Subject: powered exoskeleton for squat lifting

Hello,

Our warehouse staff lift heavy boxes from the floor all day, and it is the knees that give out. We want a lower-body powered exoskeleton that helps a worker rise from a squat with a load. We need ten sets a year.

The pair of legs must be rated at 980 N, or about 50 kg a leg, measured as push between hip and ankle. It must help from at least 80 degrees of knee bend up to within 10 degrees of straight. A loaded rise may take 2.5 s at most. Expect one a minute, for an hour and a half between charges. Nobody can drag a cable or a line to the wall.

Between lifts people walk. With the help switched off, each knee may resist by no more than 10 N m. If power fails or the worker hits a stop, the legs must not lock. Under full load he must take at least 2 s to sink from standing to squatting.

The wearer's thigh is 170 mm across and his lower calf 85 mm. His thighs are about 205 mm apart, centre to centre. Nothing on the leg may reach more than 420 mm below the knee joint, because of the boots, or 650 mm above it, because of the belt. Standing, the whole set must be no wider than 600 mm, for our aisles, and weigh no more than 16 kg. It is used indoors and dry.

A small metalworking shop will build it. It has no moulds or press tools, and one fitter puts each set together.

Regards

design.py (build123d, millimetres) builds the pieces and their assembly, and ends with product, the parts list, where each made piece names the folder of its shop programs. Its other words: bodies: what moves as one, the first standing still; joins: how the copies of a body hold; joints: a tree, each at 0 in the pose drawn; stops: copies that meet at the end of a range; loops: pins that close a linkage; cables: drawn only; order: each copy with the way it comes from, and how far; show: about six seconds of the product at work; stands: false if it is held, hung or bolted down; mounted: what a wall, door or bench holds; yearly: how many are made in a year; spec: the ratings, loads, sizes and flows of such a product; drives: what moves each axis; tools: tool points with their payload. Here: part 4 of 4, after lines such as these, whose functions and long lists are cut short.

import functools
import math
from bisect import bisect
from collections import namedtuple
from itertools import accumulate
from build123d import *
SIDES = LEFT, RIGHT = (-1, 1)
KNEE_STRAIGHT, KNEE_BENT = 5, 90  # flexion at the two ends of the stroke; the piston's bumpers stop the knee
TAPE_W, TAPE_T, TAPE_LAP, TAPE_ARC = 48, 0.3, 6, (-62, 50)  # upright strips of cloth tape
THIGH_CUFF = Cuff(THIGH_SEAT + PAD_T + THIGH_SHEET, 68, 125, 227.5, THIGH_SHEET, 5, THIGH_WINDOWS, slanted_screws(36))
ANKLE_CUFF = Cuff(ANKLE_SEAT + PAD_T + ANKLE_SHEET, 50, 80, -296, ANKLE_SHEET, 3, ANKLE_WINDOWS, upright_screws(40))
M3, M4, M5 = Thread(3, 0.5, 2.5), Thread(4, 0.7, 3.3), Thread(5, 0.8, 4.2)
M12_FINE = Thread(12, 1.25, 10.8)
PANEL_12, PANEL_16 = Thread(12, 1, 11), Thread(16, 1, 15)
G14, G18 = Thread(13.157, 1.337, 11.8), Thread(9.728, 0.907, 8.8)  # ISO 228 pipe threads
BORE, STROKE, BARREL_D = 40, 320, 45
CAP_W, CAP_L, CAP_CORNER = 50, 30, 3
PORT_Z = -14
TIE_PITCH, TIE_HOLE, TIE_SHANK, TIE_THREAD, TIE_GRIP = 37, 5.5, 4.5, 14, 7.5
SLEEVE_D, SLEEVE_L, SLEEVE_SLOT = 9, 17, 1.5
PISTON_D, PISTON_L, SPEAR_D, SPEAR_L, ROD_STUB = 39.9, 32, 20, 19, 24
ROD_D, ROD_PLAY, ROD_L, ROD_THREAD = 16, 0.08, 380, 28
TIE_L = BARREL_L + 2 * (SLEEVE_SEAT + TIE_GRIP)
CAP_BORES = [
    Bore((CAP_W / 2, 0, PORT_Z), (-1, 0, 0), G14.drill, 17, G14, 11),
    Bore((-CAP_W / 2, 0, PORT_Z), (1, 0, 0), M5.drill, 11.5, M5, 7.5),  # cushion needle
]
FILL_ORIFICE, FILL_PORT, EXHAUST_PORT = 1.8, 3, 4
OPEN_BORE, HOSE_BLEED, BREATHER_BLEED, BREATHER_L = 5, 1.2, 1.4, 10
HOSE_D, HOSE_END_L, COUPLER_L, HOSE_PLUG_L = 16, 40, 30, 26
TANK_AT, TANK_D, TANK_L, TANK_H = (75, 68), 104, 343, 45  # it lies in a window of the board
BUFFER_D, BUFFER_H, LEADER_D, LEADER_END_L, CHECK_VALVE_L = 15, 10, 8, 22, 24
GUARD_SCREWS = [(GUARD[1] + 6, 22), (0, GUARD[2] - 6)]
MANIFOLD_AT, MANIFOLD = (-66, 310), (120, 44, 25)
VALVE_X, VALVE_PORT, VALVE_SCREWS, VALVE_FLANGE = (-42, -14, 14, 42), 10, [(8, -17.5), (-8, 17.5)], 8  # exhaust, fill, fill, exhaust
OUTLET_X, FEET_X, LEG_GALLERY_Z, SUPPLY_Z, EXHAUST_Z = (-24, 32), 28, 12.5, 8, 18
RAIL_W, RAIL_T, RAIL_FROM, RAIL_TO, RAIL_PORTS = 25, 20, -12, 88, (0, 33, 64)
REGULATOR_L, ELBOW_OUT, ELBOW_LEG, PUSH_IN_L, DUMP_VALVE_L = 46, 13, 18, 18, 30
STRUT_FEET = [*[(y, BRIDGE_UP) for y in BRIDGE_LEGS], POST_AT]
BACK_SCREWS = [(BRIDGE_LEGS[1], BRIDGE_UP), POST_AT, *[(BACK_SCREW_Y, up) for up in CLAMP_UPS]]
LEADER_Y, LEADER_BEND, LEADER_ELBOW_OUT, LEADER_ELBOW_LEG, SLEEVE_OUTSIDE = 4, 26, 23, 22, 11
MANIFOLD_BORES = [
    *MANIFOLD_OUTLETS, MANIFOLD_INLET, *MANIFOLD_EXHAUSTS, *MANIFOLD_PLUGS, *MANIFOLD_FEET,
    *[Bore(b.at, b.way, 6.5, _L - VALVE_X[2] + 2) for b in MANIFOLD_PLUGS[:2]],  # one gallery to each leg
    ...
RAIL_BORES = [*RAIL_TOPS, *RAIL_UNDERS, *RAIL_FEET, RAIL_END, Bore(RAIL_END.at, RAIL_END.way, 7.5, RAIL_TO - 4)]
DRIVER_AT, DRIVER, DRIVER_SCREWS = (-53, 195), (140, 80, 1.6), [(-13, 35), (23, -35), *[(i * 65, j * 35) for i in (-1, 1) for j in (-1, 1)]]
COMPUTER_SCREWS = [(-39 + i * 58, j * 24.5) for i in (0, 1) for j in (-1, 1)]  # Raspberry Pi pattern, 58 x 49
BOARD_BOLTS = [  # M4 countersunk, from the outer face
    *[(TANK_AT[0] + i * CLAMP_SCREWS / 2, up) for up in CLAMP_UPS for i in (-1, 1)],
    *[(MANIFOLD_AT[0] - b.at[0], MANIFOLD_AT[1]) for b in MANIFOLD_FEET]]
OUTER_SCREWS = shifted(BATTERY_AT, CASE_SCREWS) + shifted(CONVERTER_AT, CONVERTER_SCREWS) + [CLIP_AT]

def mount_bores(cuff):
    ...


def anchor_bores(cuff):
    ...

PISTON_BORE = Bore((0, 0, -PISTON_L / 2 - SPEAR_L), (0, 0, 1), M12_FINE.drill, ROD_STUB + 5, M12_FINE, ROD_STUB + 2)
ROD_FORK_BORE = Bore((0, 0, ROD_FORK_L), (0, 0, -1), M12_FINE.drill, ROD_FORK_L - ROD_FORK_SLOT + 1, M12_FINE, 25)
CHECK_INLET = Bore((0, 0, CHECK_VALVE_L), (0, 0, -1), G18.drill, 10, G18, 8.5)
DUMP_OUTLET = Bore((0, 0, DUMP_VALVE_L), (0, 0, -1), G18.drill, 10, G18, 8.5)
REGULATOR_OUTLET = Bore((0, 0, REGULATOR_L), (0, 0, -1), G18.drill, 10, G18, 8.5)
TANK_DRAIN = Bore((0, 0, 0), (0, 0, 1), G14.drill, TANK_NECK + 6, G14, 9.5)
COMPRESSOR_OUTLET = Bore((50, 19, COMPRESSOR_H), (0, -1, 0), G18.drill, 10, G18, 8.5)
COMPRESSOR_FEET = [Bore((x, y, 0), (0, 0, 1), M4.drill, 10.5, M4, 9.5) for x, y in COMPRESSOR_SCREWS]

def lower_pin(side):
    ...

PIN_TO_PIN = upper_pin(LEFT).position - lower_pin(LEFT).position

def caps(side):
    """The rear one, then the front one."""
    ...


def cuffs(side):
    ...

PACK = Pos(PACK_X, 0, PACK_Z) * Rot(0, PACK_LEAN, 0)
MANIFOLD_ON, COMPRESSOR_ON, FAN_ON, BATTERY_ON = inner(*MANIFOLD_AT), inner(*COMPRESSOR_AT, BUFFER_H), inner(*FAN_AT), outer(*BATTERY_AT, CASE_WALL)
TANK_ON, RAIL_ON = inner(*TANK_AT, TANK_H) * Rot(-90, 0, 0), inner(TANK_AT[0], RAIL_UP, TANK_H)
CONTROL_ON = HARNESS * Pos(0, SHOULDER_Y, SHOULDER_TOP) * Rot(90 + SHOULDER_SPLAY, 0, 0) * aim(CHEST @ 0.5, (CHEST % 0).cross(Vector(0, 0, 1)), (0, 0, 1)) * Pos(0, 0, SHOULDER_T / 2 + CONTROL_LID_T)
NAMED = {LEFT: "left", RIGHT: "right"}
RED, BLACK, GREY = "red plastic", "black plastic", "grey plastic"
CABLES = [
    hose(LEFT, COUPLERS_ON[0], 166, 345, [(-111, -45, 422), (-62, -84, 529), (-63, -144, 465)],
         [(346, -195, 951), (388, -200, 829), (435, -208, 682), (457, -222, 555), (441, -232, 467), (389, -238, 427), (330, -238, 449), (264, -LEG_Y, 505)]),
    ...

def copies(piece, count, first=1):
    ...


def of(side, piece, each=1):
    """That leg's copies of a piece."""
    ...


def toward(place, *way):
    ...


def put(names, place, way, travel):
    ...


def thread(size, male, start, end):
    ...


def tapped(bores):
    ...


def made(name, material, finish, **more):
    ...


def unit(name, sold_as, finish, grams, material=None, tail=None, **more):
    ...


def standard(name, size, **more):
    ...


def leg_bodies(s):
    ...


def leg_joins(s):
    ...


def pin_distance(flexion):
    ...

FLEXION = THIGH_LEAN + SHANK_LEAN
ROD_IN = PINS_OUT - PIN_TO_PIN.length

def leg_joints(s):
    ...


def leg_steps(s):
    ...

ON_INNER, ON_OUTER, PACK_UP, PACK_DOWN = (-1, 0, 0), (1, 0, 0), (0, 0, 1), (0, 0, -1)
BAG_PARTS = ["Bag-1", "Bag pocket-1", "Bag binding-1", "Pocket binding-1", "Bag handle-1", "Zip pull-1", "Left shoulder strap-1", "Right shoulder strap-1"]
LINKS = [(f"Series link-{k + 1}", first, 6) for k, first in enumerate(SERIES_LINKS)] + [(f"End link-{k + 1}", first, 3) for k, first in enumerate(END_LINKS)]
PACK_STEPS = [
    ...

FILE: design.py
    {"group": "board", "steps": [
        {"put": ["Mounting board-1"]}, put("Fan-1", PACK, ON_INNER, 10), put(copies("Fan screw", 4), PACK, ON_INNER, 28), put("@compressor", PACK, ON_INNER, 20), put(copies("Buffer bolt", 4), PACK, ON_OUTER, 20),
        put("Compressor guard-1", PACK, ON_INNER, 75), put(copies("Case screw", len(GUARD_SCREWS), len(OUTER_SCREWS) + 1), PACK, ON_INNER, 16),
        put("@manifold", PACK, ON_INNER, 20), put("Rail post-1", PACK, ON_INNER, 10), put("@rail", PACK, ON_INNER, 100),
        put(copies("Board bolt", len(BOARD_BOLTS)), PACK, ON_OUTER, 24), put(copies("Rail bolt", 2), PACK, ON_OUTER, 60),
        put(["Hose bridge-1", "Plate post-1"], PACK, ON_INNER, 100), put(copies("Strut screw", len(STRUT_FEET)), PACK, ON_OUTER, 28),
        {"put": ["Leader sleeve-1"], "in_place": "threaded"}, put("Leader clip-1", PACK, ON_INNER, 20), put("Clip screw-1", PACK, ON_INNER, 12), put("@battery", PACK, ON_OUTER, 10),
        put(["Converter-1", "Cable clip-1"], PACK, ON_OUTER, 10), put(copies("Case screw", len(OUTER_SCREWS)), PACK, ON_OUTER, 50), put(copies("Board spacer", len(DRIVER_SCREWS + COMPUTER_SCREWS)), PACK, ON_OUTER, 10),
        put(["Driver board-1", "Computer-1"], PACK, ON_OUTER, 10), put(copies("Driver screw", len(DRIVER_SCREWS)) + copies("Computer screw", 4), PACK, ON_OUTER, 20), put("Power plug-1", PACK, PACK_UP, 10),
        put("@back", PACK, ON_INNER, 30), put(copies("Plate screw", len(BACK_SCREWS)), PACK, ON_INNER, 24)]},
    {"group": "hand control", "steps": [
        {"put": ["Control case-1"]}, put(copies("Control insert", 4), CONTROL_ON, (0, 0, -1), 8), put("Stop button-1", CONTROL_ON, (0, 0, 1), 30),
        put(["Push button-1", "Lower button-1", "Mode switch-1"], CONTROL_ON, (0, 0, 1), 24), put("Cable gland-1", CONTROL_ON, (0, 1, 0), 12),
        put("Gland nut-1", CONTROL_ON, (0, -1, 0), 8), put(["Stop nut-1", *copies("Panel nut", 2)], CONTROL_ON, (0, 0, -1), 36), put("Control lid-1", CONTROL_ON, (0, 0, -1), 5)]},
    {"put": ["@board"]}, {"put": BAG_PARTS, "in_place": "opened"},  # the board is lowered into the unzipped bag
    {"put": copies("Cable tie", 2), "in_place": "tied"},
    put("@hand control", CONTROL_ON, (0, 0, 1), 10), put("Control clamp-1", CONTROL_ON, (0, 0, -1), 12), put(copies("Control screw", 4), CONTROL_ON, (0, 0, -1), 20)]

AL, BARE, BRIGHT, PLATED = "aluminium 6061-T6", "aluminium", "stainless steel", "zinc steel"
CAP_PAINT, ORANGE, TAPE = "#3a4650 paint", "#f0561a paint", "#1c1c1e fabric"
BACKPACK = "clear PVC backpack, 22 litres"
CYLINDER = "tie-rod air cylinder 40 x 320, 10 bar, G1/4, rod M12 x 1.25, with adjustable cushions and bumpers"
COUPLING = "quick coupler NW 5, G1/4, self-sealing, with swivelling crimp plug for 9.5 mm hose"
WORKING_BAR, TOP_BAR, TANK_BAR = 4.5, 6, 9
THRUST = math.pi * BORE**2 / 4 / 10  # newtons for each bar
SQUAT = 78
KNEE_TORQUE = THRUST * WORKING_BAR * (pin_distance(SQUAT - 0.5) - pin_distance(SQUAT + 0.5)) / math.radians(1)  # N mm, squatting


def air(bar, bore, place, start, end):
    return {"of": "air", "bar": bar, "bore": bore, "in": tuple((place * Pos(*start)).position), "out": tuple((place * Pos(*end)).position)}


FLOWS = [
    air(TANK_BAR, 3.5, RAIL_ON, (RAIL_PORTS[2], -RAIL_W / 2 - CHECK_VALVE_L - LEADER_END_L + 2, 0), (RAIL_TO - 11, 0, 0)),
    *[air(WORKING_BAR, 2.5, MANIFOLD_ON, (0, MANIFOLD[1] / 2 + PUSH_IN_L - 2, SUPPLY_Z), (x, VALVE_PORT, MANIFOLD[2] - 1)) for x in VALVE_X[1:3]],
    *[air(WORKING_BAR, FILL_ORIFICE - 0.3, MANIFOLD_ON, (x, -VALVE_PORT, MANIFOLD[2] - 1), (outlet, -MANIFOLD[1] / 2 - COUPLER_L - HOSE_PLUG_L + 2, LEG_GALLERY_Z)) for outlet, x in zip(OUTLET_X, VALVE_X[1:3])],
    *[air(WORKING_BAR, EXHAUST_PORT - 0.5, MANIFOLD_ON, (outlet, -MANIFOLD[1] / 2 - COUPLER_L - HOSE_PLUG_L + 2, LEG_GALLERY_Z), (x, -VALVE_PORT, MANIFOLD[2] - 1))
      for outlet, x in zip(OUTLET_X, VALVE_X[::3])],
    *[air(WORKING_BAR, OPEN_BORE - 0.5, caps(s)[0], (CAP_W / 2 + HOSE_END_L - 2, 0, PORT_Z), (0, 0, STROKE / 2)) for s in SIDES]]
LOADS = [
    *[{"in": of(s, "Barrel")[0], "bar": TANK_BAR} for s in SIDES],
    *[{"on": of(s, name)[0], "newtons": round(KNEE_TORQUE / abs(cuff.middle)), "way": toward(place, 1, 0, 0), "at": tuple((place * Pos(cuff.radius - cuff.sheet, 0, 0)).position)}
      for s in SIDES for name, (cuff, place) in zip(("Thigh cuff", "Ankle cuff"), cuffs(s))]]

product = {
    "name": "Pneumatic knee exoskeleton",
    "yearly": 10,
    "pieces": dict([
        made("Thigh tube", AL, BARE), made("Shank tube", AL, BARE), made("Tube cap", AL, BARE), made("Shank cap", AL, BARE), made("Hip plate", AL, BARE), made("Ankle plate", AL, BARE),
        made("Knee tongue", AL, BARE), made("Knee fork", AL, BARE), made("Pivot bush", "phosphor bronze", "bronze"), made("Knee spacer", AL, BARE),
        made("Knee pin", "stainless steel 17-4 PH", BRIGHT), made("Upper pin", "stainless steel 303", BRIGHT), made("Lower pin", "stainless steel 303", BRIGHT),
        # The cuffs are painted where the tape leaves them bare
        made("Thigh cuff", "aluminium 7075-T6", ORANGE, threads=tapped(anchor_bores(THIGH_CUFF))), made("Ankle cuff", "aluminium 7075-T6", ORANGE, threads=tapped(anchor_bores(ANKLE_CUFF))),
        made("Thigh mount", AL, BARE, threads=tapped(mount_bores(THIGH_CUFF))), made("Ankle mount", AL, BARE, threads=tapped(mount_bores(ANKLE_CUFF))),
        made("Thigh pad", "foam", "#b8973c foam"), made("Ankle pad", "foam", "#b8973c foam"), made("Strap anchor", AL, "black paint"),
        made("Mounting board", "plywood", "plywood"), made("Tank clamp", "ASA", "dark grey plastic"), made("Rail post", "ASA", "dark grey plastic"), made("Compressor guard", "ASA", "dark grey plastic"),
        made("Valve manifold", "acetal (POM)", BLACK, threads=tapped(MANIFOLD_BORES)), made("Air rail", AL, BARE, threads=tapped(RAIL_BORES)),
        made("Back plate", "plywood", "black paint"), made("Back pad", "foam", "#1c1c1e foam"), made("Hose bridge", "ASA", "dark grey plastic"), made("Plate post", "ASA", "dark grey plastic"),
        made("End sheet", "card", "card"), made("Cell pad", "foam", "#1c1c1e foam"),  # the card is fish paper, an electrical grade
        made("Cell holder", "PA12", BLACK), made("Top holder", "PA12", BLACK), made("Battery case", "ASA", "#d8b21c plastic"), made("Battery lid", "ASA", "#d8b21c plastic"),
        made("Series link", "steel DC01", "steel"), made("End link", "steel DC01", "steel"),  # the strip is bought nickel plated
        made("Driver board", "FR4", "green plastic"), made("Control case", "ASA", BLACK), made("Control lid", "ASA", BLACK), made("Control clamp", "ASA", BLACK),
        unit("Weld bead", "TIG filler rod ER4043, as laid", BARE, 1, AL),
        *[unit(name, f"cloth tape {TAPE_W} mm, {mm} long", "#f0561a fabric", grams, "fabric") for name, mm, grams in (("Thigh tape", 620, 7), ("Ankle tape", 240, 3))],
        unit("R-clip", "R-clip 3 x 75 for a 12 mm pin", PLATED, 8, "spring steel", flexible=True),
        unit("Ratchet", "ratchet buckle for 25 mm webbing, 500 lb working load", "blackened steel", 95, "mild steel S235"),
        *[unit(f"{side} {where}", f"polyester tie-down webbing 25 mm, {mm} long", TAPE, round(mm * 0.025), "fabric")
          for side in ("Left", "Right") for where, mm in (("thigh strap", 700), ("thigh tail", 200), ("ankle strap", 2400), ("ankle tail", 180))],
        unit("Knee bush", "flanged bronze bush with PTFE lining 12 x 14 x 12, ISO 3547, 140 MPa moving", "bronze", 6, "phosphor bronze"),
        unit("Barrel", CYLINDER, BARE, 330, "aluminium 6063-T6"), unit("Piston", CYLINDER, BARE, 125, AL, threads=tapped([PISTON_BORE])),
        unit("Rear cap", CYLINDER, CAP_PAINT, 175, AL, threads=tapped(CAP_BORES)), unit("Front cap", CYLINDER, CAP_PAINT, 200, AL, threads=tapped(CAP_BORES)),
        unit("Piston rod", CYLINDER, "chrome", 625, "steel C45", threads=[thread(M12_FINE, True, (0, 0, a), (0, 0, b)) for a, b in ((-3, -ROD_THREAD), (ROD_L, ROD_L + ROD_STUB))]),
        unit("Tie rod", CYLINDER, PLATED, 51, "mild steel S235", threads=[thread(M5, True, (0, 0, z), (0, 0, z + TIE_THREAD)) for z in (0, TIE_L - TIE_THREAD)]),
        unit("Sleeve nut", CYLINDER, PLATED, 5.7, "mild steel S235", threads=[thread(M5, False, (0, 0, 0), (0, 0, SLEEVE_L))]),
        unit("Cushion needle", CYLINDER, "brass", 1, "brass C360", threads=[thread(M5, True, (0, 0, -1), (0, 0, -6.5))]),
        unit("Rear clevis", "double-ear clevis for a 40 mm tie-rod cylinder, 12 mm pin", "black paint", 86, AL),
        unit("Rod fork", "rod fork M12 x 1.25, 12 mm pin", "nickel", 154, "mild steel S235", threads=tapped([ROD_FORK_BORE])),
        # Each G thread seats on a sealing washer that comes with the fitting and isn't drawn
        unit("Hose end", f"crimped hose end G1/4 for 9.5 mm air hose, 20 bar, with a self-resetting excess-flow valve (air fuse) that shuts at 75 l/min to a {HOSE_BLEED} mm bleed",
             "brass", 40, "brass C360", (G14, 9)),
        unit("Hose coupler", COUPLING, "brass", 34, "brass C360", (G14, 9)), unit("Hose plug", COUPLING, "brass", 20, "brass C360"),
        unit("Leader end", "crimped swivel end G1/8 of a braided PTFE leader hose, 230 C", PLATED, 12, "mild steel S235", (G18, 7)),
        unit("Leader elbow", "crimped swivel elbow G1/8 of a braided PTFE leader hose, 230 C", PLATED, 20, "mild steel S235", (G18, 7)),
        unit("Leader sleeve", f"silicone-coated glass fibre heat sleeve for {LEADER_D} mm hose, 260 C, 275 long", "#a8432a rubber", 15, "silicone"),
        unit("Leader clip", f"stainless P-clip for {SLEEVE_OUTSIDE} mm, screw fixing", BRIGHT, 3, "stainless steel 304", flexible=True),
        unit("Breather", f"screened breather plug G1/4, {OPEN_BORE} mm both ways, with a self-resetting excess-flow valve that shuts at 65 l/min outwards to a {BREATHER_BLEED} mm bleed",
             "bronze", 9, "brass C360", (G14, BREATHER_L)),
        unit("Tank", "aluminium air tank 2.4 litres, 16 bar, G1/4 at both ends", "dark grey paint", 480, AL, threads=[thread(G14, True, (0, 0, TANK_L), (0, 0, TANK_L + 9)), *tapped([TANK_DRAIN])]),

        unit("Compressor", "piston compressor 24 V 140 W with soft start and thermal cut-out, 10 bar, 10 l/min under pressure", "dark grey paint", 850, threads=tapped([COMPRESSOR_OUTLET, *COMPRESSOR_FEET])),
        unit("Buffer", "anti-vibration buffer 15 x 10, M4 stud and M4 socket", "black rubber", 6,
             threads=[thread(M4, True, (0, 0, BUFFER_H), (0, 0, BUFFER_H + 8)), thread(M4, False, (0, 0, 0), (0, 0, 5.5))]),
        unit("Fan", "fan 60 x 60 x 15, 24 V 2.4 W, 12 l/s", BLACK, 35),
        unit("Relief valve", "relief valve G1/4, 10 bar", "brass", 32, "brass C360", (G14, 9)),
        unit("Pressure switch", "pressure switch G1/4, opens at 9 bar, closes at 8, 24 V 2 A", "brass", 40, None, (G14, 9)),
        unit("Dump valve", "mini ball valve G1/4 with latching lever and G1/8 outlet, 16 bar", "blue paint", 38, "brass C360", (G14, 9), threads=tapped([DUMP_OUTLET])),
        unit("Drain plug", "drain plug G1/4 with seal and vent groove, 16 bar", "brass", 11, "brass C360", (G14, 8)),  # eased to let the water out, once the air is dumped
        unit("Check valve", "compressor check valve G1/4 with unloader vent, G1/8 inlet, 200 C", "brass", 35, "brass C360", (G14, 9), threads=tapped([CHECK_INLET])),
        unit("Regulator", "miniature filter and relieving regulator with water bowl, gauge and locking knob, 0.5 to 6 bar, on a positionable G1/4 nipple", "dark grey paint", 160, None, (G14, 9),
             threads=tapped([REGULATOR_OUTLET])),
        unit("Elbow", "push-in elbow G1/8 for 6 mm tube", "brass", 12, "brass C360", (G18, 7)),
        unit("Push-in fitting", "push-in fitting G1/8 for 6 mm tube", "brass", 9, "brass C360", (G18, 7)),
        unit("Silencer", "free-flow silencer G1/8", "bronze", 10, "sintered bronze", (G18, 7)),
        unit("Gallery plug", "blanking plug G1/8 with seal", "brass", 5, "brass C360", (G18, 7)),
        unit("Fill valve", f"solenoid valve 2/2, normally closed, with manual override, 24 V 4.8 W, {FILL_PORT} mm, 10 bar, pulse-width rated", BLACK, 90),
        unit("Exhaust valve", f"solenoid valve 2/2, normally open, pressure-balanced, with manual override, 24 V 4.8 W continuous, {EXHAUST_PORT} mm, 10 bar", BLACK, 90),
        unit("Protection board", "7S lithium battery protection board (BMS) 20 A with balancer and NTC thermistor", "green plastic", 30, "FR4"),
        unit("Fuse holder", "panel fuse holder M12 with 10 A slow-blow fuse", BLACK, 8, None, (PANEL_12, 14)),
        unit("Power socket", "keyed panel socket M12, 2 poles, 12 A", BLACK, 8, None, (PANEL_12, 10), threads=[thread(PANEL_12, True, (0, 0, 2), (0, 0, 10))]),
        unit("Power plug", "keyed cable plug M12, 2 poles, 12 A", BLACK, 12, threads=[thread(PANEL_12, False, (0, 0, 3), (0, 0, 10))]),
        unit("Push button", "panel push button M12, 1 NO, 24 V 1 A", "green plastic", 6, None, (PANEL_12, 14)),
        unit("Lower button", "panel push button M12, 1 NC, 24 V 2 A", "yellow plastic", 6, None, (PANEL_12, 14)),
        unit("Panel nut", "panel nut M12 x 1", PLATED, 2, "brass C360", threads=[thread(PANEL_12, False, (0, 0, 0), (0, 0, 3))]),
        unit("Stop nut", "panel nut M16 x 1", PLATED, 4, "brass C360", threads=[thread(PANEL_16, False, (0, 0, 0), (0, 0, 4))]),
        unit("Converter", "buck-boost converter 18 to 36 V in, 24 V 8 A out", BARE, 220),
        unit("Computer", "Raspberry Pi 3 single-board computer, 5 V 5 W", "green plastic", 45, "FR4"),
        unit("Cable clip", "nylon cable clip for 5 mm, screw fixing", "white plastic", 1, "PA6"),
        unit("Cable tie", "nylon cable tie 4.8 x 120, 220 N", BLACK, 0.7, "PA6", flexible=True),
        unit("Board spacer", "nylon spacer 6 x 3.2 x 6", "white plastic", 0.2, "PA6"),
        unit("Stop button", "latching emergency stop button 16 mm, 1 NC, 24 V 3 A", RED, 18, None, (PANEL_16, 14)),
        unit("Bag", BACKPACK, "clear", 290, "fabric"), unit("Bag pocket", BACKPACK, "clear", 60, "fabric"), unit("Bag binding", BACKPACK, TAPE, 60, "fabric"),
        unit("Pocket binding", BACKPACK, TAPE, 20, "fabric"), unit("Left shoulder strap", BACKPACK, TAPE, 45, "fabric"), unit("Right shoulder strap", BACKPACK, TAPE, 45, "fabric"),
        unit("Bag handle", BACKPACK, TAPE, 6, "fabric"), unit("Zip pull", BACKPACK, TAPE, 3, "fabric"),
        standard("E-clip", "DIN6799 10"), standard("Dowel", "ISO2338 4x8"), standard("Thigh cuff screw", "ISO7380 M4x10"), standard("Ankle cuff screw", "ISO7380 M4x10"),
        standard("Clevis screw", "ISO7380 M5x16", finish=PLATED), standard("Plate screw", "TAPPING 3.5x13"), standard("Strut screw", "TAPPING 3.5x25"), standard("Clip screw", "TAPPING 3.5x9.5"),
        standard("Valve seal", "ORING 4x1.5"), standard("Jam nut", "ISO4035 M12x1.25"), standard("Clamp insert", "INSERT M4x8"), standard("Fan screw", "TAPPING 2.9x25"), standard("Lid screw", "TAPPING 2.9x13"),
        standard("Board bolt", "ISO10642 M4x20"), standard("Buffer bolt", "ISO10642 M4x16"), standard("Rail bolt", "ISO10642 M4x55"),
        standard("Clamp screw", "ISO4762 M4x25"), standard("Clamp nut", "ISO10511 M4"), standard("Valve screw", "ISO4762 M3x14"),
        unit("Cell", "lithium-ion cell 18650, 3.6 V 3.3 Ah, plated steel can", "blue plastic", 45, "steel DC01"),
        standard("Main switch", "SWITCH rocker"), standard("Charging socket", "JACK 5.5x2.1"), standard("Case screw", "TAPPING 3.5x13"), standard("Driver screw", "TAPPING 2.9x16"),
        standard("Computer screw", "TAPPING 2.2x16"), standard("Control insert", "INSERT M3x5"), standard("Control screw", "ISO7380 M3x16"),
        standard("Mode switch", "SWITCH rocker"), standard("Cable gland", "GLAND M12"), standard("Gland nut", "ISO4035 M12x1.5"), standard("Socket nut", "ISO4035 M8x1")]),
    "bodies": {"worn": [*copies("Thigh tube", 2), "Mounting board-1", *BAG_PARTS], **leg_bodies(LEFT), **leg_bodies(RIGHT)},
    "joins": [
        *leg_joins(LEFT), *leg_joins(RIGHT),
        *[[f"Tank clamp-{k}", "Tank-1", "clamp"] for k in (1, 2)],
        *[[tie, held, "tie"] for tie in copies("Cable tie", 2) for held in ("Mounting board-1", "Bag-1")],
        *[[name, f"Cell-{first + k + 1}", "weld"] for name, first, count in LINKS for k in range(count)],  # spot welds
        ["End sheet-1", "Cell holder-1", "glue"], ["End sheet-2", "Top holder-1", "glue"], *[[f"Cell pad-{k}", f"End sheet-{k}", "glue"] for k in (1, 2)],
        ["Back pad-1", "Back plate-1", "glue"], ["Leader clip-1", "Leader sleeve-1", "clamp"],
        ["Protection board-1", "Battery case-1", "glue"], ["Main switch-1", "Battery case-1", "snap"], ["Mode switch-1", "Control case-1", "snap"],
        *[[f"Clamp insert-{k + 1}", f"Tank clamp-{k // 2 + 1}", "press"] for k in range(4)],  # knurled, and melted in
        *[[name, "Control case-1", "press"] for name in copies("Control insert", 4)]],  # knurled, and melted in
    "joints": [*leg_joints(LEFT), *leg_joints(RIGHT)],
    "stops": [{"joint": f"{NAMED[s]} piston", "at": at, "between": [*of(s, "Piston"), *of(s, cap)]} for s in SIDES for at, cap in ((-ROD_IN, "Front cap"), (STROKE - ROD_IN, "Rear cap"))],
    "loops": [{"between": [f"{NAMED[s]} rod", f"{NAMED[s]} shank"], "at": tuple(lower_pin(s).position), "axis": (0, 1, 0)} for s in SIDES],
    "drives": [{"joint": f"{NAMED[s]} piston", "by": [*of(s, "Barrel"), *of(s, "Piston")], "rated": round(THRUST * WORKING_BAR), "peak": round(THRUST * TOP_BAR), "speed": 160, "brake": False} for s in SIDES],
    # The wearer holds the load; each leg's half of the rated 980 N is put at its ankle cuff
    "tools": [{"on": of(s, "Ankle cuff")[0], "at": tuple(cuffs(s)[1][1].position), "payload_kg": 50} for s in SIDES],
    "cables": CABLES,
    # Machine screws without a lock nut are set with thread locker.
    "order": [*leg_steps(LEFT), *leg_steps(RIGHT), *PACK_STEPS, *[{"put": [f"@{NAMED[s]} leg"], "from": (0, s, 0), "travel": 100} for s in SIDES]],
    "show": [{"move": {f"{NAMED[s]} piston": PIN_TO_PIN.length - pin_distance(flexion) for s in SIDES}, "seconds": seconds}
             for flexion, seconds in ((SQUAT, 1.6), (FLEXION, 1.6), (KNEE_BENT - 2, 1.9), (FLEXION, 1.9))],
    "stands": False,
    "mounted": [*copies("Thigh cuff", 2), "Bag-1"],
    "spec": {"grams": 12700,
             "volts": 25.2, "watts": 170, "flows": FLOWS, "loads": LOADS, "mates": [[name, "G1/4"] for name in copies("Rear cap", 2)]},
}
